**Kick-off: machine-tending arm**

Builders of small turning cells want a robot that feeds one lathe while an operator works beside it. We need a six-axis collaborative robot arm, complete with its gripping end and supply lines. It takes aluminium blanks from a magazine, loads the chuck and brings back finished parts.

**Market:** 400 a year, a middle-priced product. Processes and suppliers are open.

**Work**
- Payload 12 kg, gripping gear and workpiece included.
- Reach 1,300 mm, from the shoulder axis to the last axis.
- Speed 120°/s at the two axes nearest the base, 180°/s at the other four.
- Repeatability ±0.05 mm.
- At least 300° each way at the base and at the tool, with the air connected.
- Blanks are 78 mm across and 23 mm high. At least 12 mm of that height must stay free for the chuck.
- A finished part and a fresh blank change places in one visit to the chuck.

**Safety**
- The arm holds its pose and the workpiece stays gripped if power or air fails.
- A stop must work even if a drive's processor has failed.
- Contact with people stays within ISO/TS 15066.

**Installation**
- Two fitters lift it: 45 kg at most, gripping end included.
- It stands on the cell's steel plate, which has four M8 threads on a 162 mm circle and two 8 mm dowels on the same circle, midway between threads.
- The tool face is ISO 9409-1-50-4-M6, so that customers can fit other tools.
- Supply is 48 V DC, about 500 W averaged over a cycle, and air at 0.5 MPa.
- IP54, 0 to 50 °C.
- A technician must reach the drive electronics with the arm standing in the cell.

**Design reasoning**

**1. What 12 kg at full stretch asks of each joint**

I put the whole 12 kg at the centre of the gripping end, 143 mm beyond the tool face. The worst pose is the arm held out level.

- Shoulder (J2): the lever is 1.49 m, so the payload gives 12 × 9.81 × 1.49 = 175 N m. The links add (12.2 kg × 0.3 m + 4 × 1.0 + 4.7 × 1.23) × 9.81 = 132 N m, with estimated masses. Total: 307 N m.
- Elbow (J3): 101 + 42 = 143 N m.
- First wrist axis (J4): about 36 N m.

**2. Side-mounted joints instead of forks**

Each joint is a T: a barrel holds the drive, and a branch at right angles joins it to a link or to the neighbouring joint. A fork would support the elbow on both sides, but the forearm would then meet the upper arm when folding. With the links side by side the elbow turns 171° each way. The price is twist in the links.

Lengths are 635 mm for the upper arm, 570 mm for the forearm and 108 mm for the wrist, 1,313 mm in all.

**3. Three joint sizes for six axes**

One size throughout would save parts. It would also make each wrist link about 8 kg instead of 1.9 kg, adding 12.2 × 9.81 × 1.2 = 144 N m at J2. The total of 451 N m exceeds that joint's 430 N m peak. The elbow's joint, with a 200 N m peak, can't carry the shoulder either. So J1 and J2 share a 136 mm housing, J3 has 108 mm, and J4 to J6 share 86 mm.

**4. Gears without play, and motors to match**

A planetary gear with 3 arcminutes of play would let the tool move 1.1 mm at full reach. Strain wave gears avoid that.

| | J1, J2 | J3 | J4 to J6 |
|---|---|---|---|
| Needed | 307 N m | 143 N m | 36 N m |
| Motor × ratio × 0.7 | 4.3 × 120: 361 | 2.05 × 120: 172 | 0.6 × 100: 42 |
| Rated / peak allowed | 330 / 430 | 150 / 200 | 42 / 70 |
| Gear, repeated peak | 459 | 217 | 70 |
| Brake at the joint | 540 | 288 | 60 |

J1 carries no weight in torque; it uses the same peak to accelerate. Full speed needs 2,400, 3,600 and 3,000 rpm. At 0.16 N m/A the shoulder motor then generates 40 V, which 48 V can drive.

One crossed-roller bearing per joint takes thrust and tilting together. The output tube runs back through the hollow motor to a 20-bit encoder. One count is 2π × 1,313 / 2²⁰ = 0.008 mm at the wrist.

**5. Tubes sized for sag**

The upper arm is a 96 mm tube and the forearm an 82 mm one, both 6061 with 3.5 mm walls. Taken over the full link lengths, they bend about 1.6 mm at the last axis under the payload. Using 82 mm for both would add about 0.8 mm. Stress doesn't decide it: the shoulder brake's 540 N m on the upper tube's 3 mm thick ends gives 27 MPa. A notch factor of 3 at the screw holes makes that 82 MPa, against a yield strength of about 275 MPa. The load's 307 N m makes 47 MPa there, against a fatigue strength of about 95 MPa.

Fittings are bonded and screwed into the tubes. The forearm starts with a cast bend, which brings it back beside the upper arm.

**6. One seam for every link**

A spigot enters a socket, a 3 mm pin clocks it, and radial screws hold it. A silicone band covers the screws and presses a PTFE ring against the face across the gap. The same detail therefore seals fixed and turning seams.

**7. Swapping parts in one visit**

Two grippers side by side would stand at least 78 mm apart, the width of a blank, and the hand would have to shift sideways at the chuck. I set them back to back on one plate, so half a turn of J6 swaps them. That turn needs a free circle of about 270 mm.

The grippers close by spring and air. The spring's 100 N, through a 25° wedge, gives 214 N over three jaws before friction losses. At a friction of 0.2 that holds 43 N; the blank weighs 3 N. The finger steps hold 8 mm of the blank and leave 15 mm free.

**8. Wires inside, air outside**

The harness runs through tubes of 18 and 13 mm bore. The widest plugs measure 16.9 and 12.3 mm across their corners, so a finished harness can be threaded through. Four air tubes beside it in the 13 mm bore would block the plugs, so air and switch leads run in a 21 mm outer hose.

A full turn winds π × (136 + 21) = 493 mm round the base and π × (86 + 21) = 336 mm round a wrist. Free lengths are 1,200 mm at the base, 390 mm over the elbow and 800 mm at the wrist.

**9. A stop that needs no joint processor**

The 48 V comes on three rails: drives, control and brakes. The controller's two-channel circuit cuts the drive and brake rails, and springs close all six brakes. Each joint has its own drive board under a cap with four screws.

**10. Making 400 a year**

- **Sand cast A356, then machined:** base, six housings, shoulder cone, elbow bend. They are hollow and change section. Turned from bar, the shoulder cone alone would start as 5.3 kg. Cores need wide openings, which the sockets and cap rims give.
- **Turned 6061:** elbow cone, wrist sleeve, gear plates, stator carriers, tool housing, tool flange and gripper adapter.
- **7075:** output flanges and fingers. **Ground 42CrMo4:** rotor shafts and output tubes; the tubes are hardened, because seals run on them.
- **Moulded:** PC-ABS caps with 0.8° draft, silicone bands and NBR cable liners.
- **Cut from sheet:** 5052 base cover, PTFE slide rings and foam cap gaskets. **FR4, assembled:** drive boards and tool board.
- **Milled or sawn 6061:** link tubes, heat sinks, gripper bar, gripper plate and finger bases.
- **Bought:** gears, motors, bearings, brakes, encoders, seals, grippers, connectors, hose and straps.

**11. Order of assembly**

1. Build the output bearing with tube and gear cup, and screw it into the housing. Add the circular spline from the cap's side.
2. Build gear plate and rotor aside. Lower them in while turning the shaft, so that the cam enters last; an even drag shows a true mesh.
3. Add stator, output flange, brake, encoders, heat sink and board.
4. Bond the fittings into the tubes on a jig that keeps their axes parallel.
5. Close the base's cover and clamp the harness on it. Then join the links outward, feeding the harness through. Tighten each seam and stretch its band on.
6. Plug in and tie the harness, close the caps, then fit bracket, grippers and hose.

For service, a cap comes off with the arm standing, and the board lies on top with all its plugs.

**12. Check against the brief**

- Payload 12 kg: not yet shown. On the estimated masses the drives carry 307 of 330, 143 of 150 and 36 of 42 N m. The shoulder's 7% margin and the elbow's 5% must be confirmed by weighing the links; if these are heavier, they must be lightened or the drives made stronger. The shoulder and elbow gears allow only 281 and 140 N m as a cycle's mean, so the controller must limit time at full stretch.
- Reach: met, 1,313 mm.
- Speed: met by motor speed and voltage at light load; with the full payload, to be tested. Lifting the rated load at full speed on J2 and J3 together draws about 37 A, for short moves only.
- Repeatability: to be tested. At worst limits the gear's cam may sit 0.03 mm off centre, where 0.02 mm is wanted, so the seats that centre it, in the gear plate and on the rotor shaft, need closer limits first.
- 300° at base and tool: met, 360° each. With the hose fitted, J5 and J6 together may use only 360°, so a 300° tool turn leaves J5 60°. Past about −250° on J5 the tool can catch the hose loop and tear an air line. While the hose is fitted, the controller therefore stops J5 at −180°, 70° short of that angle. This costs J5 180° on that side but no attitude of the tool, since half a turn each way covers them all. With the other joints as drawn, the fingers would meet the forearm even sooner, at about −158° and 165°; there the controller must keep them apart, with or without the hose. A trial with the hose must confirm the limit.
- Blank height free: met, 15 mm. One-visit swap: met for finished parts at least 76.2 mm across where they are gripped, since each jaw closes only 0.9 mm further than on a blank. Smaller ones need other fingers; the buyer has still to name the finished diameter.
- Holding without power or air: met; the brakes hold at least 1.6 times the load, and the gripper's spring holds 43 N, before friction losses, against the blank's 3 N.
- Stop with a failed processor: to be tested on every arm. It depends on the controller's circuit, which lies outside the arm.
- ISO/TS 15066: missed at full speed, to be tested at lower speeds. At full stretch J2 moves the payload at 2.09 × 1.49 = 3.1 m/s. Half the links' mass plus the payload, 22.5 kg, against a 40 kg body acts as 14.4 kg, so the chest's 280 N allows 280 / √(14.4 × 25,000) = 0.47 m/s. The controller therefore holds the arm and its load to 0.4 m/s, which gives 240 N by the same sum. It allows more only while a scanner at the cell sees nobody who could come within reach before the arm has slowed; this lengthens the cycle. Contact tests must confirm that speed or lower it. A chest trapped against the lathe can't give way: it would take 0.4 × √(22.5 × 25,000) = 300 N, and only 140 N may last. For such places a lower speed and a way of backing off must be worked out. There is no torque sensor; contact is judged from motor current and two encoders.
- Mass: to be tested; 36.6 kg with grippers is an estimate, taken from a like arm.
- Plate and tool face: met, with four M8 bolts and two 8 mm dowel holes on 162 mm, and four M6 threads on 50 mm. Screws of other tools may enter the flange 8 mm at most.
- 48 V and 0.5 MPa: met. 500 W average: to be tested.
- IP54: to be tested. 0 to 50 °C: to be tested, the elbow first, since its rated torque has the least margin.
- Access to electronics: met.
- Middle price: not costed. Six gear sets and made-to-order bearings are the risk, and need quotes before the price can be judged.

The J5 limit and the slower speed near people are settings of the controller; the model's joint ranges are those without the hose. The trials of both hold up the arm's release: until they are passed, nobody may stand beside the moving arm.

design.py (build123d, millimetres) builds the pieces and their assembly, and ends with product, the parts list, where each made piece names the folder of its shop programs. Part 1 of 3:

FILE: design.py
"""Six-axis collaborative arm, 12 kg and 1,300 mm, with two three-jaw grippers and their hose."""

from collections import defaultdict, namedtuple
from dataclasses import dataclass
from functools import cache
from math import ceil, cos, radians, sin, sqrt, tan
from types import SimpleNamespace

from build123d import *


# ---------------------------------------------------------------- sizes

Bolts = namedtuple("Bolts", "count m length circle start", defaults=[0])

SLIP, PRESS, SEAT, BOND, RUBBER_FIT = 0.03, 0.04, 0.01, 0.1, 0.5  # on the diameter: pilot, press fit, bearing seat, bond line, bush or lip
CLOSE, RETAIN = 0.01, 0.02  # on the diameter: what centres the gear, a seat for retaining compound
EDGE = 0.5  # lead-in chamfer
GAP = 0.5  # between the two sides of a seam
PITCH = {2: 0.4, 3: 0.5, 4: 0.7, 5: 0.8, 6: 1, 8: 1.25}
CLEARANCE = {2: 2.4, 3: 3.4, 4: 4.5, 5: 5.5, 6: 6.6, 8: 9}
HEAD = {2: 3.8, 3: 5.5, 4: 7, 5: 8.5, 6: 10, 8: 13}
KEY = {2: 1.5, 3: 2.5, 4: 3, 5: 4, 6: 5, 8: 6}
DRILL_POINT = 140

SWING, LEAN, DROOP, HEADING = 46, 4, 1.5, -19

# Links
UPPER_ARM, FOREARM, ELBOW_OFFSET = 635, 570, 122
UPPER_TUBE_D, FORE_TUBE_D = 96, 82
TUBE_WALL, LAP_WALL, TUBE_LAP, FITTING_WALL = 3.5, 3, 30, 5
TUBE_SCREWS, TUBE_SCREW_AT = Bolts(6, 3, 8, 0), 4.5
SHOULDER_CONE, ELBOW_CONE, BEND_END, WRIST_SLEEVE = 98, 47, 76, 36  # to the end of the tube
BEND_PIVOT, BEND_WALL = 58, 5

# Base
BASE_D, BASE_H, FOOT_H, FOOT_GRIP = 188, 62, 17, 10
BASE_TURN = -112.5  # the way that the connector points
FOOT_BOLTS = Bolts(4, 8, 20, 162, 45)
FOOT_DOWEL = 8
COVER_D, COVER_T, COVER_RECESS, COVER_SCREWS = 146, 2, 4, Bolts(4, 3, 6, 138, 45)
BOSS_W, BOSS_END, CONNECTOR_Z, CONNECTOR_THREAD = 32, 95, 17, (20, 1.5)

# All joints
SLANT = 15  # of the plane between housing and cap
CAP_DRAFT, CAP_CROWN, CAP_FLOOR = 0.8, 1, 2
GASKET_T, GASKET_GAP, GASKET_W = 2.5, 1.7, 3.2
RIB_T, RIB_PITCH, RIB_IN, RIB_DIP, RIB_PLAY, RIB_LEAD = 2.1, 8, 2.5, 3, 0.4, 1.5
BAND_T, BAND_GRIP, BAND_SQUEEZE = 2, 1.2, 0.3  # a free band is so much under its groove, and so much too long
SLIDE_T = 1  # the PTFE ring that the band presses on the face across the seam
KEY_TURN, KEY_AT, KEY_PROUD, KEY_NOTCH = 180, 3, 3, (3.04, 5)  # the pin that clocks each seam
ZERO_D, ZERO_AT = 3, 4  # the hole by which a gauge lines a housing up with its output's pin
LIP, HUB_L, SEAL_W, SPRING_H, PILOT_L = 2, 2, 4, 1.5, 1
RELIEF, SHIM_T, THRUST_WEB = 0.3, 0.2, 1  # between faces that must not seat; the friction shim; the shoulder behind the front bearing
RETAINER_T, RETAINER_WALL, RETAINER_GROOVE = 0.8, 2.4, (0.85, 0.6)  # the ring before that bearing, and its groove's width and depth
Gland = namedtuple("Gland", "cord width depth")  # of an O-ring, which is squeezed by a quarter and fills three quarters of it
BEARING_GLAND, SPLINE_GLAND = Gland(1.5, 2.1, 1.1), Gland(1, 1.4, 0.75)
BRAKE_GRIP, CODE_H, CODE_GAP, READER_T, SET_SCREW = 7, 3.5, 0.5, 2, Bolts(1, 2, 3, 0, 180)
BOARD_T, STANDOFF_AF, STUD, LINER_L = 1.6, 4.6, 5, 5
SINK_HEAD, SINK_PITCH, PAD_T, PAD_GAP = 7, 10, 1, 0.8
DOWEL_D, DOWEL_L, LONG_DOWEL_L, PIN_L = 3, 14, 16, 8

# Shafts, encoders, board and leads, which shoulder and elbow share
LARGE_CORE = dict(
    core="Large", tube_d=20, tube_bore=18, shaft_bore=22.5, journal=35, flats=32, rotor_seat=38, cam_bolts=Bolts(6, 3, 12, 28.5),
    ball=("6807", 35, 47, 7), ball_at=5, nest=5, tube_ball=("6704", 20, 27, 4), cam_hub=40, shaft_seal=47, tube_seal=26,
    brake_d=66, brake_circle=57, code_d=44, post_circle=73, window=(24, 27.5, 38), sink=(20, 40),
    board_d=96, r_flat=40.5, link="Large link", motor="Large motor", r_pins=13.2, link_aside=0, motor_aside=0,
    branch_bus=(29.5, 15), shaft_link=(-19, 35), shaft_bus=(-10, 20), tie=(23, 47), wire_d=2.7, bend=6.8,
)
SMALL_CORE = dict(
    core="Small", tube_d=15, tube_bore=13, shaft_bore=17, journal=25, flats=23, rotor_seat=27, cam_bolts=Bolts(4, 2, 8, 21),
    ball=("6705", 25, 32, 4), ball_at=6, nest=1, tube_ball=("6702", 15, 21, 4), cam_hub=28, shaft_seal=35, tube_seal=20,
    brake_d=48, brake_circle=41, code_d=31, post_circle=54, window=(16, 20, 28), sink=(15, 30),
    board_d=76, r_flat=33, link="Link", motor="Motor", r_pins=10.4, link_aside=-6.5, motor_aside=-2.5,
    branch_bus=(23, 7.5), shaft_link=(-13, 29), shaft_bus=(-8, 15), tie=(15, 30), wire_d=2.2, bend=6.5,
)

# Keyed connectors, to the sizes of AMASS XT60PW, MR60PW, XT30PW and MR30PW and of JST PH and GH. Width and thickness; from the row of pins to the socket's mouth,
# and to the mated plug's end; the plug's way in; the wires' pitch; where the body begins; the heavy pins, their holes and their solder cups
Connector = namedtuple("Connector", "w t h mated nose pitch back pins hole cup legs", defaults=[0, 0, 0, 0, None])
Legs = namedtuple("Legs", "at span w l lugs")  # two anchors: how far before the pins and apart, their holes, and the width over their lugs
CONNECTORS = {
    "Large link": Connector(15.5, 8.2, 16.35, 28.35, 7.7, 7.2, -1.85, 2, 2.7, 4, Legs(6, 13.5, 0.6, 1.7, 15.5)),
    "Large motor": Connector(21.3, 8.2, 16.35, 28.35, 7.7, 6.5, -1.85, 3, 2.7, 4, Legs(6, 19.3, 0.6, 1.7, 21.3)),
    "Link": Connector(10.2, 5.2, 13.1, 20.1, 6, 5, 4.1, 2, 1.9, 3, Legs(10, 11, 1, 1, 13.3)),
    "Motor": Connector(11.5, 5.4, 13.2, 20.2, 6.1, 3.5, 4.2, 3, 1.9, 3, Legs(10, 13, 1, 1, 15.4)),
    "Bus": Connector(12, 4.5, 6, 8, 4.5, 6), "Brake": Connector(6, 4.5, 6, 8, 4.5, 2), "Encoder": Connector(10.8, 4.4, 4.5, 7, 3, 1.25),
}


def joint_size(**sizes):
    """A joint's sizes and levels. z runs from the output to the cap, 0 on the axis of the branch, which points along x."""
    j = SimpleNamespace(**sizes)
    j.groove = j.d - 4
    j.band_d = j.groove - BAND_GRIP + 2 * BAND_T
    j.branch = j.d / 2 + 2 + j.band
    j.bore = j.d - 2 * j.wall
    j.land = j.roller_pitch - 6  # under the output seal
    j.across = j.flats - 0.15  # the shaft's flats, on which the brake disc slides
    j.code_seat = j.journal - 1
    j.ball_seat = j.ball[2] - 2 * SEAT  # M6 in aluminium
    j.lip = j.gear_d - 2 * CLOSE  # of the gear plate, a transition fit on the circular spline
    j.reader_d = j.code_d + 3
    j.seam_at = j.band / 2 + 0.2
    j.seam = j.seam._replace(start=180 / j.seam.count)
    j.z_face = 1 - j.neck  # inner ring of the output bearing
    j.z_tube = j.z_face + HUB_L + 1.5
    j.z_seat = j.z_face + j.roller_w
    j.z_cup = j.z_seat - j.cup_sunk
    j.z_shim = j.z_cup - SHIM_T
    j.z_gear = j.z_cup + j.cup  # back of the circular spline
    j.z_ledge = j.z_gear - j.gear_w
    j.z_bulkhead = j.z_gear - LIP
    j.z_plate = j.z_gear + j.plate_t
    j.z_carrier = j.z_plate - j.spigot
    j.z_flange = j.z_carrier + j.carrier_t
    j.z_ball = j.z_gear + j.ball_at
    j.z_cam = j.z_gear - 1 - j.cam_w
    j.z_shaft = j.z_cam + j.cam_bolts.length / 2
    j.z_stack = j.z_plate + 1 + j.turns
    j.z_roof = j.z_stack + j.stack + j.turns + 1
    j.z_wall = j.z_roof - j.nest  # the rear bearing reaches in under the coils' ends
    j.z_brake = j.z_wall + j.ball[3] + 2 * SPRING_H
    j.z_back = j.z_brake + PILOT_L  # of the stator carrier
    j.z_reader = j.z_brake + j.brake_h
    j.z_end = j.z_reader + CODE_GAP + CODE_H  # of the rotor shaft
    j.z_tube_seal = j.z_end - j.tube_ball[3] - GAP - SEAL_W
    j.z_code = j.z_end + CODE_GAP + CODE_H
    j.z_board = j.z_back + j.post
    j.z_boss = j.z_flange + j.pillar
    j.collar = j.tube_d + 2  # of the cable liner
    j.brake_bolts = Bolts(3, 3, BRAKE_GRIP + STUD, j.brake_circle, 60)
    j.reader_screws = Bolts(3, 3, 6, j.brake_circle)
    j.sink_bolts = Bolts(2, 3, j.post, 0)
    j.posts = Bolts(4, 3, 6, j.post_circle, 45)
    j.pillars = Bolts(4, 3, 6, j.roller_bolts.circle, 45)
    j.dowel = Bolts(1, DOWEL_D, LONG_DOWEL_L, j.carrier_bolts.circle, 180)
    j.flange_pin = Bolts(1, DOWEL_D, PIN_L, j.flange_bolts.circle)
    return j


# Rated torque is no more than the motor's times the ratio at 70 to 75% efficiency; peak is within the gear's repeated peak (459, 217, 70 N m).
# The controller keeps the mean torque of a cycle under the gear's (281, 140, 51 N m).
# A brake holds about twice the loaded arm (540, 288, 60 N m), and stays under the gear's momentary limit (892, 395, 143 N m).
# The gears mate as the cup component sets CSG-32, 25 and 17-2A do. They run in grease SK-1A (wrist: SK-2), which the housing's wall keeps at the teeth.
# On its friction shim (mu 0.5) each cup holds more than the momentary limit: 1840, 800 and 180 N m with 23, 13 and 2.7 kN a screw.
# The first line of each is the outside
SHOULDER = joint_size(
    name="Shoulder", d=136, neck=85, top=76, rim=51.5, band=10, cap_edge=4.5, well=7.5,
    wall=4, cap_wall=2.5, socket=123, seam=Bolts(24, 4, 12, 0), flange_rim=14, flange_t=7, flange_bolts=Bolts(12, 5, 16, 78, 15),
    roller_d=126, roller_w=22, roller_t=17, roller_pitch=96, hub=56, roller_bolts=Bolts(16, 4, 25, 118), roller_seal=105,
    gear=32, ratio=120, gear_d=110, gear_w=17, pitch_d=81, cup=42, cup_sunk=3, cup_bore=26, cup_boss_d=52, cup_boss=5, cam_w=12,
    cup_bolts=Bolts(8, 8, 16, 40), gear_bolts=Bolts(16, 5, 25, 100), cup_room=86,
    plate_t=9, register=109, spigot=2.5, carrier_d=110, carrier_t=4.5, carrier_bolts=Bolts(16, 4, 20, 119, 11.25),
    stator_d=104, gap_d=66, stack=28, turns=5, brake_h=18, post=30, pillar=80,
    motor_nm=(4.3, 7.6), brake_nm=4.5, rated=330, peak=430, speed=120, **LARGE_CORE,
)
ELBOW = joint_size(
    name="Elbow", d=108, neck=67, top=66, rim=44, band=8, cap_edge=4, well=7,
    wall=4, cap_wall=2.5, socket=97, seam=Bolts(24, 3, 8, 0), flange_rim=10, flange_t=5, flange_bolts=Bolts(12, 4, 12, 58, 15),
    roller_d=100, roller_w=16, roller_t=10.5, roller_pitch=73, hub=44, roller_bolts=Bolts(12, 3, 16, 93), roller_seal=80,
    gear=25, ratio=120, gear_d=85, gear_w=13, pitch_d=64, cup=34, cup_sunk=3, cup_bore=20, cup_boss_d=40, cup_boss=4, cam_w=9,
    cup_bolts=Bolts(8, 6, 12, 31), gear_bolts=Bolts(16, 4, 20, 75), cup_room=67,
    plate_t=8, register=85, spigot=2.5, carrier_d=87, carrier_t=4, carrier_bolts=Bolts(16, 3, 16, 93, 11.25),
    stator_d=83, gap_d=57, stack=20, turns=5, brake_h=13, post=25, pillar=70,
    motor_nm=(2.05, 3.2), brake_nm=2.4, rated=150, peak=200, speed=180, **LARGE_CORE,
)
WRIST = joint_size(
    name="Wrist", d=86, neck=55, top=55, rim=36.5, band=8, cap_edge=3.5, well=6.4,
    wall=3.5, cap_wall=2, socket=75, seam=Bolts(12, 3, 8, 0), flange_rim=10, flange_t=4, flange_bolts=Bolts(12, 3, 8, 42, 15),
    roller_d=80, roller_w=12, roller_t=7, roller_pitch=54, hub=32, roller_bolts=Bolts(8, 3, 12, 71, 22.5), roller_seal=60,
    gear=17, ratio=100, gear_d=60, gear_w=7, pitch_d=43, cup=26.5, cup_sunk=2.5, cup_bore=15, cup_boss_d=28, cup_boss=3, cam_w=6,
    cup_bolts=Bolts(12, 3, 8, 22.5), gear_bolts=Bolts(16, 3, 12, 53), cup_room=46,
    plate_t=7, register=62, spigot=4, carrier_d=65, carrier_t=5, carrier_bolts=Bolts(8, 3, 16, 71, 22.5),
    stator_d=60, gap_d=38, stack=13, turns=4, brake_h=12, post=25, pillar=60,
    motor_nm=(0.6, 1.2), brake_nm=0.6, rated=42, peak=70, speed=180, **SMALL_CORE,
)
SIZES = (SHOULDER, ELBOW, WRIST)
BOARD_NOTCH, WINDOW_R = 11, 3
TIE_W, TIE_SPAN, TIE_HOLE, PAIR_D = 2.5, 6.4, 2.8, 1.6
CLAMP_W, CLAMP_T, CLAMP_ASIDE, CLAMP_FLAT, CLAMP_SCREW = 8, 1, -7, 0.5, Bolts(1, 3, 6, 0)  # the harness's P-clips
BASE_CLAMP_AT, CLINCH_POST, CLINCH_HOLE = 45, 12, 4.2

# Tool end
TOOL_D, TOOL_L, TOOL_RING = 84, 41, 1.5
TOOL_BORE, PILOT_CORD, TOOL_BOLTS = 66, 1, Bolts(8, 3, 16, 74, 22.5)
TOOL_PIN = Bolts(1, DOWEL_D, PIN_L, TOOL_BOLTS.circle, 90)
LOOP_R, LOOP_PITCH, LOOP_TURNS = 6, 8, 2  # the slack in the tool's lead
TOOL_BOARD_D, TOOL_POST, TOOL_POSTS = 62, 6, Bolts(3, 3, 6, 52, 60)
BUTTON_Z, BUTTON_THREAD, LAMP_Z, LAMP_D, SPOT_FACE = 18, (12, 1), 32, 3, 1.5
SOCKET_THREAD = (8, 1)
FLANGE_L, FLANGE_TURN = 24, 135
# ISO 9409-1-50-4-M6
ISO_PILOT, ISO_PILOT_L, ISO_RECESS, ISO_PIN, ISO_BOLTS = 63, 6.5, 31.5, Bolts(1, 6, 12, 50, 45), Bolts(4, 6, 12, 50)

# Grippers
ADAPTER_D, ADAPTER_T, ADAPTER_SKIRT = 76, 11, 6
BAR_H, BAR_W, BAR_L = 30, 24, 75
BAR_BOLTS, BAR_DOWELS = Bolts(2, 6, 90, 13, 90), Bolts(2, DOWEL_D, DOWEL_L, 15)
PLATE_T, PLATE_W, PLATE_L, GRIPPER_AT = 22, 70, 92, 57
GRIPPER_D, GRIPPER_H, GRIPPER_BOLTS = 70, 51, Bolts(3, 4, 25, 60, 60)
GRIPPER_PIN_R, GRIPPER_PIN_TURN = 29, 120  # two dowels, in a hole and a slot of the body
PISTON_D, PISTON_Z, STROKE, WEDGE_D, WEDGE_ANGLE = 50, 9, 10, 32, 25
CYLINDER_Z, GALLERY_D, GALLERY_H = (5, 30), 40, 4  # the gallery leads air over the piston at its open stop
PORT_TURN, PORT_Z = 40, (8, CYLINDER_Z[1] + GALLERY_H / 2)
JAW_W, JAW_UP, JAW_R, JAW_SCREWS = 12, 5, 17.5, (20.5, 29)
FINGER_BASE_W, FINGER_BASE_H, FINGER_BASE_R, FINGER_KEY = 16, 12, (15, 60), 2
FINGER_W, FINGER_L, FINGER_R, FINGER_STEP, FINGER_SCREWS = 12, 35, (33, 45), 8, (8, 20)
FINGER_CHANNEL, FINGER_SLOT = JAW_W + 0.12, 6
FINGER_BOLTS, FINGER_GRIP = Bolts(2, 4, 12, 0), 6
BLANK_D, BLANK_H = 78, 23

# Hose
HOSE_D, STRAP_W, STRAP_T = 21, 7.6, 1
HOSE_OVER_BAR, BAR_STRAP_AT, CLIP_TURN, AIR_TUBE_D = (39, 30), 12, 240, 4
BUCKLE, BUCKLE_TURN, TAIL_TURN, TAIL_L = (4, 8), 80, 110, 14
BASE_LOOP_R, BASE_LOOP_LEGS, BASE_LOOP_AT, BASE_LOOP_TURN = 75, (190, 150), (20, -205), -57  # the hose's service loop

# ---------------------------------------------------------------- features


class Round(float):
    """A corner's radius; a plain number there is a chamfer."""


def section(*corners):
    """Half section of a turned shape, from corners (diameter, z) or (diameter, z, chamfer or Round)."""
    points = [Vector(c[0] / 2, c[1]) for c in corners]
    ends = []
    for k, (here, corner) in enumerate(zip(points, corners)):
        size = corner[2] if len(corner) > 2 else 0
        back, on = (points[k - 1] - here).normalized(), (points[(k + 1) % len(points)] - here).normalized()
        reach = size / tan(radians(back.get_angle(on) / 2)) if isinstance(size, Round) else size
        ends.append((here + back * reach, here + on * reach, -back, size))
    with BuildSketch(Plane.XZ) as sketch:
        with BuildLine():
            for k, (enter, leave, heading, size) in enumerate(ends):
                if (enter - ends[k - 1][1]).length > 1e-6:
                    Line(ends[k - 1][1], enter)
                if isinstance(size, Round):
                    TangentArc(enter, leave, tangent=heading)
                elif size:
                    Line(enter, leave)
        make_face()
    return sketch.sketch.face()


def ring(bore, d, z0, z1, edge=0):
    return section((bore, z0, edge if bore else 0), (d, z0, edge), (d, z1, edge), (bore, z1, edge if bore else 0))


def angles(bolts):
    return [bolts.start + 360 * k / bolts.count for k in range(bolts.count)]


def above(bolts, z):
    """Places on a bolt circle, looking along +z."""
    return [Rot(0, 0, a) * Pos(bolts.circle / 2, 0, z) for a in angles(bolts)]


def below(bolts, z):
    return [at * Rot(180, 0, 0) for at in above(bolts, z)]


def outward(d, z, angle=0):
    return Rot(0, 0, angle) * Pos(d / 2, 0, z) * Rot(0, 90, 0)


def around(bolts, d, z):
    return [outward(d, z, a) for a in angles(bolts)]


@dataclass
class Holes:
    """Like holes. Each place is a mouth, with z pointing out of the metal."""

    places: list
    d: float
    depth: float
    through: bool = False
    thread: tuple = ()  # diameter, pitch, depth
    counterbore: tuple = ()  # diameter, depth
    countersink: float = 0
    reamed: bool = False


def clear(places, m, depth, **more):
    return Holes(places, CLEARANCE[m], depth, True, **more)


def sunk(places, m, depth):
    return clear(places, m, depth, countersink=2.24 * m + 0.4)


def counterbored(places, m, depth, grip):
    return clear(places, m, depth, counterbore=(HEAD[m] + (1 if m > 4 else 0.5), depth - grip))


def tapped(places, m, engaged):
    depth = ceil(2 * (engaged + 1.5 * PITCH[m])) / 2
    return Holes(places, m - PITCH[m], depth + ceil(5 * PITCH[m]) / 2, thread=(m, PITCH[m], depth))


def tapped_through(places, m, depth, pitch=None, **more):
    pitch = pitch or PITCH[m]
    return Holes(places, m - pitch, depth, True, (m, pitch, depth), **more)


def drill(*sets):
    """Cuts the holes into the piece that is being built."""
    for h in sets:
        lead, end = 2, -h.depth - 0.6 * h.through
        core = h.d - 0.2 * (h.reamed and not h.through)
        d, full = (h.thread[0], -h.thread[2]) if h.thread else (h.d, end + h.reamed)
        if h.counterbore:
            wall = [(h.counterbore[0], lead), (h.counterbore[0], -h.counterbore[1]), (d, -h.counterbore[1])]
        elif h.countersink:
            wall = [(h.countersink + 2.4, 1.2), (d, (d - h.countersink) / 2)]
        else:
            wall = [(d, 0.1)]
        if h.through:
            wall += [(d, end), (0, end)]
        else:
            wall += [(d, full), (core, full)] * (d > core) + [(core, end), (0, end - core / 2 / tan(radians(DRILL_POINT / 2)))]
        tool = Solid.revolve(section((0, wall[0][1]), *wall), 360, Axis.Z)
        add([at * tool for at in h.places], mode=Mode.SUBTRACT)


def threads(*sets):
    return [
        {"male": False, "d": h.thread[0], "pitch": h.thread[1], "from": point(at), "to": point(at, 0, 0, -h.thread[2])}
        for h in sets if h.thread for at in h.places
    ]


def point(frame, x=0, y=0, z=0):
    return list((frame * Pos(x, y, z)).position)


def way(frame, x=0, y=0, z=1):
    return list(((frame * Pos(x, y, z)).position - frame.position).normalized())


def turned(outline, holes=()):
    with BuildPart() as piece:
        revolve(outline, Axis.Z)
        drill(*holes)
    return piece.part


# ---------------------------------------------------------------- seams


def socket_corners(j, z, sign=1):
    """The outer half of a seam, from the band's groove over its end face at z to the socket's floor."""
    floor = z - sign * j.band
    return [(j.groove, floor), (j.groove, z), (j.socket, z, EDGE), (j.socket, floor)]


def socket_holes(j, frame):
    """frame: on the socket's end face, z pointing out of it."""
    return sunk([frame * at for at in around(j.seam, j.groove, -j.seam_at)], j.seam.m, (j.groove - j.socket) / 2)


def socket_ring(j):
    return section((j.socket - 4, -j.band - 1), (j.groove, -j.band - 1), *socket_corners(j, 0)[1:], (j.socket - 4, -j.band))


def key_notch(j):
    """Cuts through the socket's lip, from its end face at z = 0"""
    width, depth = KEY_NOTCH
    with BuildPart() as notch:
        with BuildSketch():
            with PolarLocations((j.groove + j.socket) / 4, 1, KEY_TURN):
                Rectangle((j.groove - j.socket) / 2 + 1, width)
        extrude(amount=depth, both=True)
    return notch.part


def key_place(j, z):
    """On the spigot, whose socket ends at z."""
    return outward(j.socket, z - KEY_AT, KEY_TURN)


def band_section(j):
    """As moulded, before it is stretched into its groove."""
    bore, end = j.groove - BAND_GRIP, GAP - SLIDE_T + BAND_SQUEEZE
    return section((bore, -j.band), (j.band_d, -j.band), (j.band_d - 0.2, end, Round(0.4)), (bore, end))


def make_band(j):
    return turned(band_section(j))


def slide_ring_diameters(j):
    return j.groove + 0.1, j.band_d + 0.4


def make_slide_ring(j):
    return turned(ring(*slide_ring_diameters(j), 0, SLIDE_T))


# ---------------------------------------------------------------- housing and cap


def blended_branch(d):
    """The branch as it flows into a barrel of that diameter: broad at the flanks, tight in the crotch."""
    barrel, r, count = d / 2 - 0.4, d / 2 - 1, 36
    turns = [radians(360 * (k + 0.5) / count) for k in range(count)]

    def on_blend(a, t):
        start = Vector(d / 2 + 2, r * cos(a), r * sin(a))
        y = (r + 0.3) * cos(a)
        end = Vector(sqrt(barrel**2 - y**2), y, (r * (1 + 0.45 * cos(a) ** 2) + 2) * sin(a))
        knee = Vector((barrel**2 - start.Y * y) / end.X, start.Y, start.Z)
        return start * (1 - t) ** 2 + knee * 2 * t * (1 - t) + end * t**2

    def loop(points):
        return Wire([Edge.make_spline(points, periodic=True, parameters=list(range(count + 1)))])

    loops = [loop([on_blend(a, k / 4) for a in turns]) for k in range(5)]
    root = loop([Vector(-5, r / 2 * cos(a), r / 2 * sin(a)) for a in turns])
    return Solid(Shell([Face(loops[0]), *Shell.make_loft(loops).faces(), *Shell.make_loft([loops[-1], root], True).faces(), Face(root)]))


def branch_end(j):
    return outward(2 * j.branch, 0)


def cap_plane(j):
    return Plane(Pos(0, 0, j.rim) * Rot(0, -SLANT, 0))


def branch_room(j):
    """The cored room in the branch, which the bulkhead bridges"""
    with BuildPart() as room:
        core = section((0, -j.branch), (j.d - 12, -j.branch), (j.d - 12, -j.band - 12), (j.socket - 4, -j.band - 4), (j.socket - 4, 0), (0, 0))
        revolve(branch_end(j) * core, Axis.X)
        with BuildSketch(Plane.XY.offset(j.z_bulkhead)):
            Circle(j.d / 2 - 1.5)
            Rectangle(j.d * 0.6, j.d)
        extrude(amount=-j.neck, mode=Mode.SUBTRACT)
    return room.part


def barrel_section(j):
    """The circular spline goes in from the cap's side, onto a ledge that stands close round the cup; an O-ring lies round it in the bulkhead."""
    front, back = GAP - j.neck, ceil(j.rim + j.d / 2 * tan(radians(SLANT)))
    gland, floor, relief = j.gear_d + 2 * SPLINE_GLAND.width, j.z_bulkhead - SPLINE_GLAND.depth, j.roller_pitch + 2
    return section(
        (j.roller_d, front, EDGE), (j.d, front, EDGE), (j.d, back), (j.bore, back), (j.bore, j.z_bulkhead),
        (gland, j.z_bulkhead), (gland, floor), (j.gear_d, floor), (j.gear_d, j.z_ledge), (j.cup_room, j.z_ledge, EDGE),
        (j.cup_room, j.z_seat + 1, EDGE), (relief, j.z_seat + 1), (relief, j.z_seat), (j.roller_d, j.z_seat),
    )


def housing_holes(j):
    return [
        tapped(below(j.roller_bolts, j.z_seat), j.roller_bolts.m, j.roller_bolts.length - j.roller_t),
        tapped(above(j.carrier_bolts, j.z_bulkhead), j.carrier_bolts.m, j.carrier_bolts.length - j.z_flange + j.z_bulkhead),
        tapped(above(j.gear_bolts, j.z_ledge), j.gear_bolts.m, j.gear_bolts.length - j.gear_w),
        Holes(above(j.dowel, j.z_bulkhead), DOWEL_D + 0.2, 6),
        socket_holes(j, branch_end(j)),
        Holes([outward(j.d, GAP - j.neck + ZERO_AT)], ZERO_D, 1.2),
    ]


def make_housing(j):
    with BuildPart() as housing:
        add(blended_branch(j.d))
        Cylinder(j.d / 2 - 2, 2 * j.d, rotation=(0, 0, 180), mode=Mode.SUBTRACT)
        revolve(Rot(0, 0, 180) * barrel_section(j), Axis.Z)
        add(branch_room(j), mode=Mode.SUBTRACT)
        revolve(branch_end(j) * socket_ring(j), Axis.X)
        add(branch_end(j) * key_notch(j), mode=Mode.SUBTRACT)
        split(bisect_by=cap_plane(j), keep=Keep.BOTTOM)
        drill(*housing_holes(j))
    return housing.part


def cap_dome(j, inset, low):
    """The cap's skin, or a face that lies inset inside it, from z = low up."""
    foot = j.rim - j.d / 2 * tan(radians(SLANT))
    radius = lambda z: j.d / 2 - inset - (z - foot) * tan(radians(CAP_DRAFT))
    top, eaves = j.top - inset, j.top - inset - CAP_CROWN
    with BuildPart() as dome:
        with BuildSketch(Plane.XZ) as half:
            with BuildLine():
                Polyline((0, top), (0, low), (radius(low), low), (radius(eaves), eaves))
                TangentArc((0, top), (radius(eaves), eaves), tangent=(1, 0))
            make_face()
            fillet(half.vertices().sort_by(Axis.X)[-2], j.cap_edge - inset)
        revolve(axis=Axis.Z)
    return dome.part


def cap_room(j, low=0):
    """The inside of the cap, with four screw bosses on its wall"""
    with BuildPart() as room:
        add(cap_dome(j, j.cap_wall, low))
        with BuildSketch(Plane.XY.offset(j.z_boss)):
            with PolarLocations(j.pillars.circle / 2 + 5, j.pillars.count, j.pillars.start):
                SlotCenterToCenter(10, j.well + 2.6)
        extrude(amount=j.top - j.z_boss, taper=-2, mode=Mode.SUBTRACT)
    return room.part


def cap_ribs(j):
    """Two ribs beside each pillar lead into the housing's bore, and take a push from the side"""
    r = (j.bore - RIB_PLAY) / 2
    with BuildPart() as rim:
        revolve(ring(0, j.d + 10, 0, 2 * j.top), Axis.Z)
        split(bisect_by=cap_plane(j).offset(GASKET_GAP), keep=Keep.BOTTOM)
        for dip, radius in ((RIB_DIP + 1, r - RIB_LEAD - 1), (RIB_DIP - RIB_LEAD, r), (-2 * GASKET_GAP, r)):
            with BuildSketch(Plane(Pos(0, 0, -dip) * cap_plane(j).location)):
                Ellipse(radius / cos(radians(SLANT)), radius)
        loft(ruled=True, mode=Mode.SUBTRACT)
    with BuildPart() as ribs:
        with BuildSketch(Plane.XY.offset(j.top)):
            with PolarLocations(j.pillars.circle / 2 - RIB_IN, j.pillars.count, j.pillars.start):
                with GridLocations(0, RIB_PITCH, 1, 2):
                    Rectangle(14, RIB_T, align=(Align.MIN, Align.CENTER))
        extrude(amount=-0.6 * j.top, taper=0.6)
        add(cap_dome(j, 1, 1), mode=Mode.INTERSECT)
        add(rim.part, mode=Mode.SUBTRACT)
        split(bisect_by=cap_plane(j).offset(-RIB_DIP), keep=Keep.TOP)
    return ribs.part


def cap_wells(j):
    floor, hole = j.z_boss + CAP_FLOOR, CLEARANCE[j.pillars.m]
    well = turned(section((0, j.z_boss), (hole, j.z_boss), (hole + 0.1, floor), (j.well - 0.3, floor), (j.well, j.top + 1), (0, j.top + 1)))
    return [at * Rot(0, 0, 90) * well for at in above(j.pillars, 0)]


def make_cap(j):
    with BuildPart() as cap:
        add(cap_dome(j, 0, 1))
        split(bisect_by=cap_plane(j).offset(GASKET_GAP), keep=Keep.TOP)
        add(cap_room(j), mode=Mode.SUBTRACT)
        add(cap_ribs(j))
        add(cap_wells(j), mode=Mode.SUBTRACT)
    return cap.part


def gasket_ellipses(j):
    r = j.d / 2 - 0.3
    return [(x / cos(radians(SLANT)), x) for x in (r, r - GASKET_W)]


def make_gasket(j):
    outer, inner = gasket_ellipses(j)
    with BuildPart() as gasket:
        with BuildSketch():
            Ellipse(*outer)
            Ellipse(*inner, mode=Mode.SUBTRACT)
        extrude(amount=GASKET_T)
    return gasket.part


# ---------------------------------------------------------------- the joint's made pieces


def output_flange_section(j):
    end, d, dish = -j.neck - j.band, j.socket - SLIP, j.socket - 2 * j.flange_rim
    land, hub_end = j.roller_pitch - 7, j.z_face + HUB_L
    return section(
        (j.tube_d, j.z_face - j.flange_t, EDGE), (dish, j.z_face - j.flange_t, Round(1)), (dish, end, EDGE), (d, end, EDGE),
        (d, -j.neck, EDGE), (land, -j.neck), (land, j.z_face), (j.hub - SLIP, j.z_face), (j.hub - SLIP, hub_end, EDGE), (j.tube_d, hub_end, EDGE),
    )


def output_flange_holes(j):
    engaged = j.seam.length + 0.2 - (j.groove - j.socket) / 2
    return [
        clear(below(j.flange_bolts, j.z_face - j.flange_t), j.flange_bolts.m, j.flange_t),
        Holes(below(j.flange_pin, j.z_face - j.flange_t), DOWEL_D, j.flange_t, True, reamed=True),
        tapped(around(j.seam, j.socket, -j.neck - j.seam_at), j.seam.m, engaged),
        Holes([key_place(j, -j.neck)], DOWEL_D, PIN_L - KEY_PROUD + 1, reamed=True),
    ]


def make_output_flange(j):
    return turned(output_flange_section(j), output_flange_holes(j))


def output_tube_section(j):
    """Ground from end to end: it stands in the output bearing, centres the gear's cup and carries the output's code ring.
    It is hardened, because the rotor's lip seal runs on it."""
    return ring(j.tube_bore, j.tube_d - CLOSE, j.z_tube, j.z_code, 0.3)


def make_output_tube(j):
    return turned(output_tube_section(j))


def liner_section(j):
    """A collared rubber bush for the flange and the board, over which the harness bends; a finished plug passes it."""
    d = j.tube_d + RUBBER_FIT
    return section((j.tube_bore, -LINER_L), (d, -LINER_L, EDGE), (d, 0), (j.collar, 0), (j.collar, 1.5), (j.tube_bore, 1.5, Round(1.5)))


def make_liner(j):
    return turned(liner_section(j))


def gear_plate_section(j):
    """Its lip centres it on the circular spline. The front bearing goes in from the gear's side, against a shoulder."""
    _, _, ball_d, ball_w = j.ball
    d, face, shoulder, floor = j.bore - 1.5, j.z_gear + RELIEF, j.z_ball + ball_w, j.z_gear + SEAL_W
    mouth = [(j.ball_seat, floor, 0.3), (j.shaft_seal, floor), (j.shaft_seal, face, EDGE)] if j.shaft_seal > ball_d else [(j.ball_seat, face, EDGE)]
    return section(
        *mouth, (j.lip, face), (j.lip, j.z_bulkhead, 0.2), (d, j.z_bulkhead, EDGE), (d, j.z_carrier),
        (j.register, j.z_carrier), (j.register, j.z_plate, EDGE), (ball_d + 6, j.z_plate), (ball_d + 6, shoulder + THRUST_WEB, 0.3),
        (ball_d - 2, shoulder + THRUST_WEB), (ball_d - 2, shoulder), (j.ball_seat, shoulder),
    )


def gear_plate_holes(j):
    """The pillars' studs end in holes like those of the screws."""
    t, mouths = j.z_carrier - j.z_bulkhead, below(j.carrier_bolts, j.z_bulkhead) + below(j.pillars, j.z_bulkhead)
    return [clear(mouths, j.carrier_bolts.m, t), Holes(below(j.dowel, j.z_bulkhead), DOWEL_D, t, True, reamed=True)]


def head_pocket(j):
    """Diameter and depth of the blind pockets over the circular spline's screws."""
    return HEAD[j.gear_bolts.m] + 1, j.gear_bolts.m + 0.1


def make_gear_plate(j):
    (width, depth), (pocket_d, pocket_depth) = RETAINER_GROOVE, head_pocket(j)
    with BuildPart() as plate:
        revolve(gear_plate_section(j), Axis.Z)
        revolve(ring(0, j.ball[2] + 2 * depth, j.z_ball - width, j.z_ball), Axis.Z, mode=Mode.SUBTRACT)
        with BuildSketch(Plane.XY.offset(j.z_gear + RELIEF)):
            with PolarLocations(j.gear_bolts.circle / 2, j.gear_bolts.count):
                Circle(pocket_d / 2)
        extrude(amount=pocket_depth, mode=Mode.SUBTRACT)
        drill(*gear_plate_holes(j))
    return plate.part


def stator_carrier_section(j):
    """Its register is a transition fit on the gear plate, which the screws draw home."""
    _, _, ball_d, ball_w = j.ball
    d, stop, floor = j.bore - 1.5, j.z_stack + j.stack, j.z_wall + ball_w + SPRING_H
    return section(
        (j.register, j.z_carrier, 0.3), (d, j.z_carrier, 0.3), (d, j.z_flange, 0.3), (j.carrier_d, j.z_flange), (j.carrier_d, j.z_back, EDGE),
        (j.brake_d + SLIP, j.z_back), (j.brake_d + SLIP, j.z_brake),
        (j.journal + 2, j.z_brake, 0.3), (j.journal + 2, floor), (ball_d, floor), (ball_d, j.z_wall, 0.3), (j.stator_d - 1, j.z_wall),
        (j.stator_d - 1, stop), (j.stator_d + BOND, stop), (j.stator_d + BOND, j.z_plate + 0.3, EDGE), (j.register, j.z_plate + 0.3),
    )


def coil_groove(j):
    """Inner and outer diameter of the room for the coils' ends, round the rear bearing's boss."""
    return j.ball[2] + 6, j.stator_d - 1.5


def sink_screws(j, z):
    return [Pos(-j.brake_d / 2 - 3.2, side * SINK_PITCH / 2, z) for side in (-1, 1)]


def clamp_place(j):
    """On a flat of the stator carrier, which a driver reaches through the branch; x runs along the harness, away from the board."""
    return outward(j.carrier_d - 2 * CLAMP_FLAT, (j.z_roof + j.z_back) / 2)


def stator_carrier_holes(j):
    return [
        tapped([clamp_place(j)], CLAMP_SCREW.m, CLAMP_SCREW.length - 2 * CLAMP_T),
        clear(below(j.carrier_bolts, j.z_carrier), j.carrier_bolts.m, j.carrier_t),
        Holes(below(j.dowel, j.z_carrier), DOWEL_D + 0.2, j.carrier_t, True),
        tapped_through(below(j.pillars, j.z_carrier), 3, j.carrier_t),
        tapped_through(above(j.posts, j.z_back) + sink_screws(j, j.z_back), 3, j.z_back - j.z_roof),
        tapped_through(above(j.brake_bolts, j.z_brake), 3, j.z_brake - j.z_roof),
    ]


def make_stator_carrier(j):
    width, near, far = j.window
    with BuildPart() as carrier:
        revolve(stator_carrier_section(j), Axis.Z)
        revolve(ring(*coil_groove(j), j.z_wall, j.z_roof), Axis.Z, mode=Mode.SUBTRACT)
        with BuildSketch(Plane(clamp_place(j))):
            Rectangle(CLAMP_W + 2, j.carrier_d)
        extrude(amount=2 * CLAMP_FLAT, mode=Mode.SUBTRACT)
        with BuildSketch(Plane.XY.offset(j.z_roof)):  # the motor's lead passes with its plug on
            with Locations((0, -(near + far) / 2)):
                RectangleRounded(width, far - near, WINDOW_R)
        extrude(amount=j.z_back - j.z_roof, mode=Mode.SUBTRACT)
        drill(*stator_carrier_holes(j))
    return carrier.part


def sink_sides(j):
    """x of the head's inner side, the leg's inner side and the back."""
    head = -j.reader_d / 2 - 0.5
    return head, -j.brake_d / 2 - 0.5, head - j.sink[0]


def heat_sink_holes(j):
    return [counterbored(sink_screws(j, j.post - PAD_GAP), 3, j.post - PAD_GAP, j.sink_bolts.length - STUD)]


def make_heat_sink(j):
    """Leads the bridge's heat from under the board into the stator carrier, on which it stands."""
    (head, leg, back), top = sink_sides(j), j.post - PAD_GAP
    with BuildPart() as sink:
        with BuildSketch(Plane.XZ):
            Polygon((back, 0), (leg, 0), (leg, top - SINK_HEAD), (head, top - SINK_HEAD), (head, top), (back, top), align=None)
        extrude(amount=j.sink[1] / 2, both=True)
        drill(*heat_sink_holes(j))
    return sink.part


def make_gap_pad(j):
    with BuildPart() as pad:
        with Locations((sink_sides(j)[0], 0)):
            Box(*j.sink, PAD_T, align=(Align.MAX, Align.CENTER, Align.MIN))
    return pad.part


def rotor_shaft_section(j):
    """The cam and the front bearing share one ground seat. The rear end holds the output tube's seal and bearing."""
    journal, seat, ball_w, (_, _, d, w) = j.journal + SEAT, j.rotor_seat + PRESS, j.ball[3], j.tube_ball
    front, pocket, floor = j.z_ball + ball_w, j.z_end - w, j.z_tube_seal
    return section(
        (j.shaft_bore, j.z_shaft), (journal, j.z_shaft, 0.3), (journal, front),
        (j.rotor_seat, front), (j.rotor_seat, front + 0.5), (j.rotor_seat + 2, front + 0.5), (j.rotor_seat + 2, j.z_stack),
        (seat, j.z_stack), (seat, j.z_wall, 0.3), (journal, j.z_wall), (journal, j.z_wall + ball_w), (j.journal - 0.1, j.z_wall + ball_w + 0.5),
        (j.journal - 0.1, j.z_reader - 1), (j.code_seat - SLIP, j.z_reader - 1), (j.code_seat - SLIP, j.z_end, 0.3),
        (d + RETAIN, j.z_end, 0.3), (d + RETAIN, pocket), (j.tube_seal, pocket), (j.tube_seal, floor, 0.3), (j.shaft_bore, floor),
    )


def rotor_shaft_holes(j):
    return [tapped(below(j.cam_bolts, j.z_shaft), j.cam_bolts.m, j.cam_bolts.length / 2)]


def make_rotor_shaft(j):
    with BuildPart() as shaft:
        revolve(rotor_shaft_section(j), Axis.Z)
        with BuildSketch(Plane.XY.offset(j.z_brake)):  # two flats drive the brake disc
            with GridLocations(0, j.across + 10, 1, 2):
                Rectangle(j.journal, 10)
        extrude(amount=j.z_end - j.z_brake, mode=Mode.SUBTRACT)
        drill(*rotor_shaft_holes(j))
    return shaft.part


LEAD_LANE = Rot(0, 0, -90)  # on the board; the branch's lane runs along x


def lying(kind, x, y, lane=Location()):
    """A connector on a board's top, with its row of pins at x, y. Its z points along the lane, the way that the plug comes from, and its x into the board."""
    return kind, lane * Pos(x, y, BOARD_T + CONNECTORS[kind].t / 2) * Rot(0, 90, 0)


def board_sockets(j):
    """All lie on top, so that the plugs go in with their leads once the board is fast."""
    beside, r = CONNECTORS[j.motor].legs.lugs / 2, j.r_flat - 10
    return {
        "branch power": lying(j.link, j.r_pins, j.link_aside),
        "branch bus": lying("Bus", *j.branch_bus),
        "shaft power": lying(j.link, *j.shaft_link),
        "shaft bus": lying("Bus", *j.shaft_bus),
        "motor": lying(j.motor, j.r_pins, j.motor_aside, LEAD_LANE),
        "brake": lying("Brake", r, j.motor_aside - beside - 4.2, LEAD_LANE),
        "encoder": lying("Encoder", r, j.motor_aside + beside + 6.8, LEAD_LANE),
    }


def heavy_pins(c):
    """On a socket's middle plane, from left to right."""
    return [Pos(0, c.pitch * ((c.pins - 1) / 2 - k), 0) for k in range(c.pins)]


def anchor_legs(c):
    return [Pos(0, side * c.legs.span / 2, c.legs.at) for side in (1, -1) if c.legs]


def tie_place(j):
    """On the board, where the harness comes out of the hollow shaft; x points outward."""
    r, angle = j.tie
    return Rot(0, 0, angle) * Pos(r, 0, 0)


def make_drive_board(j):
    with BuildPart() as board:
        with BuildSketch():
            Circle(j.board_d / 2)
            Circle(j.tube_d / 2, mode=Mode.SUBTRACT)
            with PolarLocations(j.posts.circle / 2, j.posts.count, j.posts.start):
                Circle(1.6, mode=Mode.SUBTRACT)
            with PolarLocations(j.pillars.circle / 2 - RIB_IN - 0.5, j.pillars.count, j.pillars.start):
                RectangleRounded(10, BOARD_NOTCH, 1, align=(Align.MIN, Align.CENTER), mode=Mode.SUBTRACT)
            with Locations(Pos(j.r_flat, 0), LEAD_LANE * Pos(j.r_flat, 0)):  # the leads come up past two flats
                Rectangle(j.board_d, j.board_d, align=(Align.MIN, Align.CENTER), mode=Mode.SUBTRACT)
            with Locations(tie_place(j)):
                with GridLocations(0, TIE_SPAN, 1, 2):
                    Circle(TIE_HOLE / 2, mode=Mode.SUBTRACT)
            for kind, at in board_sockets(j).values():
                c, heading = CONNECTORS[kind], Vector(1, 0).get_angle(Vector(way(at)))
                for pin in heavy_pins(c):
                    with Locations(tuple(point(at * pin)[:2])):
                        Circle(c.hole / 2, mode=Mode.SUBTRACT)
                for leg in anchor_legs(c):
                    with Locations(tuple(point(at * leg)[:2])):
                        if c.legs.l > c.legs.w:
                            SlotOverall(c.legs.l, c.legs.w, heading, mode=Mode.SUBTRACT)
                        else:
                            Circle(c.legs.w / 2, mode=Mode.SUBTRACT)
        extrude(amount=BOARD_T)
    return board.part


# ---------------------------------------------------------------- the joint's bought parts


def roller_race(j):
    """Level and half diagonal of the crossed rollers, and the diameter that the seal runs on."""
    return j.z_seat - j.roller_t / 2, j.roller_t / 3, j.land


def make_roller_outer(j):
    z, h, land = roller_race(j)
    p, front, boss = j.roller_pitch, j.z_face + 0.5, j.roller_bolts.circle - HEAD[j.roller_bolts.m] - 1
    cord, width, depth = BEARING_GLAND
    inner, outer, floor = j.roller_seal + cord - width, j.roller_seal + cord + width, j.z_seat - depth
    outline = section(
        (land + 10, front, 0.3), (boss, front, 0.3), (boss, j.z_seat - j.roller_t), (j.roller_d - CLOSE, j.z_seat - j.roller_t, 0.3), (j.roller_d - CLOSE, j.z_seat, EDGE),
        (outer, j.z_seat), (outer, floor), (inner, floor), (inner, j.z_seat),
        (p + 1, j.z_seat), (p + 1, z + h), (p, z + h), (p - 2 * h, z), (p, z - h), (p + 1, z - h), (p + 1, front + SEAL_W), (land + 10, front + SEAL_W),
    )
    return turned(outline, [clear(above(j.roller_bolts, j.z_seat), j.roller_bolts.m, j.roller_t)])


def roller_inner_holes(j):
    return [
        tapped_through(above(j.cup_bolts, j.z_shim), j.cup_bolts.m, j.z_shim - j.z_face - HUB_L - 0.5),  # the thread lock seals them
        tapped(below(j.flange_bolts, j.z_face), j.flange_bolts.m, j.flange_bolts.length - j.flange_t),
    ]

def make_roller_inner(j):
    """A cup whose bore is wider than the output tube is centred by a collar."""
    z, h, land = roller_race(j)
    p, step, bore, recess = j.roller_pitch - 0.1, j.z_face + SEAL_W + 1, j.tube_d - CLOSE + RETAIN, j.z_face + HUB_L + 0.5
    collar = [(j.cup_bore - CLOSE, j.z_shim), (j.cup_bore - CLOSE, j.z_cup + 4, 0.3), (bore, j.z_cup + 4, 0.3)]
    outline = section(
        (j.hub, j.z_face, EDGE), (land, j.z_face, EDGE), (land, step), (p - 1, step), (p - 1, z - h + 0.5), (p - 2 * h, z),
        (p - 1, z + h - 0.5), (p - 1, j.z_seat), (j.pitch_d + 1, j.z_seat, EDGE), (j.pitch_d + 1, j.z_shim, 1),
        *(collar if j.cup_bore > j.tube_d else [(bore, j.z_shim, 0.3)]),
        (bore, j.z_tube), (j.tube_bore, j.z_tube), (j.tube_bore, recess), (j.hub, recess),
    )
    with BuildPart() as inner:
        revolve(outline, Axis.Z)
        with BuildSketch(Plane.XY.offset(j.z_face)):  # the flange's dowel lies in a slot, as its hub centres it
            with Locations((j.flange_pin.circle / 2, 0)):
                SlotCenterToCenter(0.5, DOWEL_D + SLIP)
        extrude(amount=PIN_L / 2 + 0.5, mode=Mode.SUBTRACT)
        drill(*roller_inner_holes(j))
    return inner.part


def make_lip_seal(shaft, bore):
    lip, d = shaft - RUBBER_FIT, bore + 0.2
    return turned(section((shaft + 1, 0), (d, 0), (d, SEAL_W, 0.3), (d - 1.6, SEAL_W), (d - 1.6, 1), (shaft + 2.6, 1), (shaft + 1.6, 3.2), (lip, 3), (lip, 2.4)))


def make_friction_shim(j):
    return turned(ring(j.cup_bore + 0.2, j.cup_boss_d, j.z_shim, j.z_cup), [clear(above(j.cup_bolts, j.z_cup), j.cup_bolts.m, SHIM_T)])


def make_retaining_ring(j):
    d = j.ball[2] + 2 * RETAINER_GROOVE[1]
    with BuildPart() as retainer:
        with BuildSketch():
            Circle(d / 2)
            Circle(d / 2 - RETAINER_WALL, mode=Mode.SUBTRACT)
            Rectangle(d, 6, align=(Align.MIN, Align.CENTER), mode=Mode.SUBTRACT)
        extrude(amount=-RETAINER_T)
    return retainer.part


def make_flexspline(j):
    boss, wall, mouth, z = j.cup_boss_d, j.pitch_d / 60, j.z_gear - 0.5, j.z_cup
    inside, skin, teeth = j.pitch_d - 2, j.pitch_d - 2 + wall, j.z_ledge
    outline = section(
        (j.cup_bore, z, 0.3), (boss, z), (boss, z + 1), (skin, z + 1, Round(1.5)), (skin, teeth - 1), (j.pitch_d, teeth), (j.pitch_d, mouth),
        (inside, mouth), (inside, z + 1.6, Round(1)), (boss, z + 1.6), (boss, z + j.cup_boss), (j.cup_bore, z + j.cup_boss),
    )
    return turned(outline, [clear(above(j.cup_bolts, z + j.cup_boss), j.cup_bolts.m, j.cup_boss)])


def make_circular_spline(j):
    return turned(ring(j.pitch_d + 0.2, j.gear_d - CLOSE, j.z_ledge, j.z_gear, 0.3), [clear(above(j.gear_bolts, j.z_gear), j.gear_bolts.m, j.gear_w)])


def make_wave_generator(j):
    """The cam's hub is bored as tight as a bearing's ring, carries the seal's lip, and clamps the front bearing against the shaft's shoulder."""
    d, z0, z1, deep, floor = j.pitch_d - 2.2, j.z_cam, j.z_cam + j.cam_w, j.cam_w / 5, j.z_shaft - RELIEF
    cam, race = round(0.78 * d), round(0.94 * d)
    outline = section(
        (j.shaft_bore, z0), (cam, z0), (cam, z0 + deep), (race, z0 + deep), (race, z0), (d, z0, 0.3), (d, z1, 0.3), (race, z1), (race, z1 - deep),
        (cam, z1 - deep), (cam, z1), (j.cam_hub, z1), (j.cam_hub, j.z_ball - 2), (j.rotor_seat, j.z_ball), (j.journal, j.z_ball, 0.2), (j.journal, floor), (j.shaft_bore, floor),
    )
    return turned(outline, [clear(below(j.cam_bolts, z0), j.cam_bolts.m, floor - z0)])


def make_ball_ring(bearing, outer):
    _, bore, d, w = bearing
    parting, ball = bore + (d - bore) / 3, 0.14 * (d - bore)
    with BuildPart() as race:
        revolve(ring(parting + 0.2, d, 0, w, 0.3) if outer else ring(bore, parting, 0, w, 0.2), Axis.Z)
        with Locations((0, 0, w / 2)):
            Torus((bore + d) / 4, ball if outer else ball + 0.04, mode=Mode.ADD if outer else Mode.SUBTRACT)
    return race.part


def make_stator(j):
    z0, z1 = j.z_stack, j.z_stack + j.stack
    with BuildPart() as stator:
        revolve(ring(j.gap_d + 0.5, j.stator_d, z0, z1, 0.2), Axis.Z)
        with BuildSketch(Plane.XY.offset(z0 - j.turns)):  # eighteen coils
            inner, outer = j.gap_d / 2 + 1.5, j.stator_d / 2 - 2
            with PolarLocations(0, 18):
                Polygon((inner, -0.15 * inner), (outer, -0.15 * outer), (outer, 0.15 * outer), (inner, 0.15 * inner), align=None)
        extrude(amount=j.stack + 2 * j.turns)
    return stator.part


def make_rotor(j):
    with BuildPart() as rotor:
        revolve(ring(j.rotor_seat, j.gap_d - 0.5, j.z_stack, j.z_stack + j.stack, 0.3), Axis.Z)
        with BuildSketch(Plane.XY.offset(j.z_stack)):  # gaps between sixteen magnets
            with PolarLocations(j.gap_d / 2, 16):
                Rectangle(5, 1)
        extrude(amount=j.stack, mode=Mode.SUBTRACT)
    return rotor.part


Strand = namedtuple("Strand", "plug side y z d")


def bundle(wire_d):
    """The harness as it lies on z = 0: two power wires with the two thin pairs on them, or, without a diameter, the pairs alone."""
    lift = wire_d / 2 + sqrt(wire_d * PAIR_D) if wire_d else PAIR_D / 2
    rows = [("power", wire_d / 2, wire_d), ("bus", lift, PAIR_D)]
    return [Strand(plug, side, side * d / 2, z, d) for plug, z, d in rows if d for side in (-1, 1)]


def taut(wire_d, more):
    """The outline of a band that is drawn tight round the bundle, so much outside the wires."""
    right = [s for s in bundle(wire_d) if s.side > 0]
    circles = [(Vector(side * s.y, s.z), s.d / 2 + more) for side in (1, -1) for s in right[::side]]
    spans = []
    for (a, ra), (b, rb) in zip(circles, circles[1:] + circles[:1]):
        along, lean = (b - a).normalized(), (ra - rb) / (b - a).length
        out = along * lean + Vector(along.Y, -along.X) * sqrt(1 - lean**2)
        spans.append((a + out * ra, b + out * rb))
    with BuildSketch() as outline:
        with BuildLine():
            for (start, end), (onward, _) in zip(spans, spans[1:] + spans[:1]):
                Line(start, end)
                TangentArc(end, onward, tangent=end - start)
        make_face()
    return outline.sketch


def make_harness_tie(wire_d):
    """Through two holes close beside the bundle, which it draws down on the board."""
    with BuildPart() as tie:
        with BuildSketch(Plane.YZ.shift_origin((0, 0, BOARD_T))):
            for more, mode in ((STRAP_T, Mode.ADD), (0, Mode.SUBTRACT)):
                add(taut(wire_d, more), mode=mode)
                with Locations((0, -BOARD_T / 2)):
                    Rectangle(TIE_SPAN - STRAP_T + 2 * more, BOARD_T + 2 * more, mode=mode)
            Rectangle(2 * bundle(wire_d)[0].d, bundle(wire_d)[0].d, mode=Mode.SUBTRACT)
        extrude(amount=TIE_W / 2, both=True)
    return tie.part


def make_harness_clamp(wire_d):
    """A P-clip, drawn shut on the bundle by its screw at the origin."""
    with BuildPart() as clamp:
        with BuildSketch(Plane.YZ):
            with Locations((CLAMP_ASIDE, 0)):
                Rectangle(CLAMP_W / 2 - CLAMP_ASIDE, 2 * CLAMP_T, align=Align.MIN)
            with Locations((CLAMP_ASIDE, CLAMP_T)):
                add(taut(wire_d, CLAMP_T))
                add(taut(wire_d, 0), mode=Mode.SUBTRACT)
        extrude(amount=CLAMP_W / 2, both=True)
        drill(clear([Pos(0, 0, 2 * CLAMP_T)], CLAMP_SCREW.m, 2 * CLAMP_T))
    return clamp.part


def make_wave_spring(j):
    return turned(ring(j.ball[2] - 4, j.ball[2] - 0.4, 0, SPRING_H))


def brake_holes(j):
    return [counterbored(above(j.brake_bolts, j.z_reader), 3, j.brake_h, BRAKE_GRIP), tapped(above(j.reader_screws, j.z_reader), 3, j.reader_screws.length - READER_T)]


def make_brake(j):
    """Counter plate, armature and coil housing, round the room for the disc; a recess centres the encoder's reader."""
    z, room, bore = j.z_brake, j.brake_circle - 5, j.journal + 1.5
    outline = section(
        (bore, z), (j.brake_d, z, 0.3), (j.brake_d, z + 1.5), (j.brake_d - 2, z + 1.5), (j.brake_d - 2, z + 4.5), (j.brake_d, z + 4.5),
        (j.brake_d, j.z_reader, 0.3), (j.reader_d + SLIP, j.z_reader), (j.reader_d + SLIP, j.z_reader - PILOT_L - 0.2), (bore, j.z_reader - PILOT_L - 0.2),
        (bore, z + 4.5), (room, z + 4.5), (room, z + 1.5), (bore, z + 1.5),
    )
    return turned(outline, brake_holes(j))


def make_brake_disc(j):
    with BuildPart() as disc:
        revolve(ring(0, j.brake_circle - 6, j.z_brake + 1.6, j.z_brake + 4.4), Axis.Z)
        with BuildSketch(Plane.XY.offset(j.z_brake)):
            Circle(j.journal / 2)
            Rectangle(j.journal + 1, j.flats, mode=Mode.INTERSECT)
        extrude(amount=j.brake_h, mode=Mode.SUBTRACT)
    return disc.part


CodeRing = namedtuple("CodeRing", "bore d z seat")


def code_rings(j):
    """The output's ring and the motor's round it. Each is set to its height by a gauge on the brake, and fixed by a set screw. z = 0 at the end of the rotor shaft."""
    return CodeRing(j.tube_d, j.code_seat - 1, CODE_GAP, j.tube_d - CLOSE), CodeRing(j.code_seat, j.code_d, -CODE_H, j.code_seat - SLIP)


def code_ring_hole(code):
    return tapped_through(around(SET_SCREW, code.d, code.z + CODE_H / 2), SET_SCREW.m, (code.d - code.bore) / 2)


def make_code_ring(code):
    return turned(ring(code.bore, code.d, code.z, CODE_GAP + CODE_H, 0.2), [code_ring_hole(code)])


def make_encoder_reader(j):
    """A ring board over both code rings, on a flanged bracket; z = 0 on the brake."""
    room, roof = j.code_d + 1, j.z_code + CODE_GAP - j.z_reader
    outline = section(
        (room, -PILOT_L), (j.reader_d, -PILOT_L), (j.reader_d, 0), (j.brake_d, 0), (j.brake_d, READER_T), (j.reader_d, READER_T),
        (j.reader_d, roof + READER_T), (j.tube_d + 2, roof + READER_T), (j.tube_d + 2, roof), (room, roof),
    )
    return turned(outline, [clear(above(j.reader_screws, READER_T), 3, READER_T)])


def plug_nose(kind):
    c = CONNECTORS[kind]
    with BuildPart() as nose:
        with BuildSketch(Plane.XY.offset(c.h)) as keyed:
            Rectangle(c.t - 1.4, c.w - 1.4)
            chamfer(keyed.vertices().group_by(Axis.Y)[-1], 0.8)
        extrude(amount=-c.nose)
    return nose.part


def make_socket(kind):
    c = CONNECTORS[kind]
    with BuildPart() as socket:
        with BuildSketch(Plane.XY.offset(c.back)):
            Rectangle(c.t, c.w)
        extrude(amount=c.h - c.back)
        if c.back > 0:  # bare pins behind the body, and lugs for the legs beside it
            r = c.hole / 2 - 0.15
            with Locations((c.t / 2, 0, c.legs.at)):
                Box(2, c.legs.lugs, 2, align=(Align.MAX, Align.CENTER, Align.CENTER))
            with Locations(*heavy_pins(c)):
                Cylinder(r - 0.1, c.back, align=(Align.CENTER, Align.CENTER, Align.MIN))
            with BuildSketch(Plane.YZ.offset(-r)):
                with GridLocations(c.pitch, 0, c.pins, 1):
                    Circle(r)
            extrude(amount=r + c.t / 2 + BOARD_T)
        add(plug_nose(kind), mode=Mode.SUBTRACT)
    return socket.part


def make_plug(kind):
    c = CONNECTORS[kind]
    with BuildPart() as plug:
        add(plug_nose(kind))
        with BuildSketch(Plane.XY.offset(c.h)):
            RectangleRounded(c.t - 0.2, c.w, 0.8)
        extrude(amount=c.mated - c.cup - c.h)
        for pin in heavy_pins(c):
            with Locations(pin * Pos(0, 0, c.mated - c.cup / 2)):
                Cylinder(0.75 * c.hole, c.cup)
    return plug.part


# ---------------------------------------------------------------- standard parts


@cache
def make_screw(standard, m, length):
    tip = [(0, -length), (m, -length, 0.12 * m)]
    if standard == "ISO4762":
        top, key, head = m, KEY[m], [(m, 0), (HEAD[m], 0), (HEAD[m], m, 0.1 * m)]
    elif standard == "ISO7380":
        top, key, head = 0.55 * m, KEY[m] - 0.5, [(m, 0), (1.9 * m, 0), (1.9 * m, 0.1 * m), (1.5 * m, 0.55 * m, Round(0.4 * m))]
    else:
        top, key, head = 0, KEY[m] - 0.5, [(m, -0.62 * m), (2.24 * m, 0)]
    with BuildPart() as screw:
        revolve(section(*tip, *head, (0, top)), Axis.Z)
        with BuildSketch(Plane.XY.offset(top)):
            RegularPolygon(key / 2, 6, major_radius=False)
        extrude(amount=-0.4 * m, mode=Mode.SUBTRACT)
    return screw.part


def make_set_screw():
    with BuildPart() as screw:
        revolve(section((0, -SET_SCREW.length), (SET_SCREW.m, -SET_SCREW.length, 0.25), (SET_SCREW.m, 0), (0, 0)), Axis.Z)
        with BuildSketch():
            RegularPolygon(0.45, 6, major_radius=False)
        extrude(amount=-1.2, mode=Mode.SUBTRACT)
    return screw.part


def make_dowel(d, length):
    return turned(ring(0, d, 0, length, d / 10))


def make_clinch_standoff():
    return turned(ring(CLAMP_SCREW.m, CLINCH_HOLE, 0, CLINCH_POST))


def standoff_holes(length):
    return Holes([Pos(0, 0, length)], 2.5, min(7, length - 0.6), thread=(3, PITCH[3], min(6, length - 0.8)))


def make_standoff(length):
    with BuildPart() as standoff:
        with BuildSketch():
            RegularPolygon(STANDOFF_AF / 2, 6, major_radius=False, rotation=30)
        extrude(amount=length)
        revolve(section((0, -STUD), (3, -STUD, 0.3), (3, 0), (0, 0)), Axis.Z)
        drill(standoff_holes(length))
    return standoff.part


# ---------------------------------------------------------------- base


def base_skin():
    j = SHOULDER
    return [(BASE_D, 0), (BASE_D - 1, FOOT_H, Round(4)), (j.d + 7, FOOT_H + 1, Round(8)), (j.d - 2, BASE_H - j.band)]


def base_room():
    j = SHOULDER
    return [(j.socket - 4, BASE_H - j.band), (j.socket + 7, 30), (j.socket + 7, COVER_RECESS)]


def base_section():
    return section((COVER_D + 1, 0, EDGE), *base_skin(), *socket_corners(SHOULDER, BASE_H), *base_room(), (COVER_D + 1, COVER_RECESS))
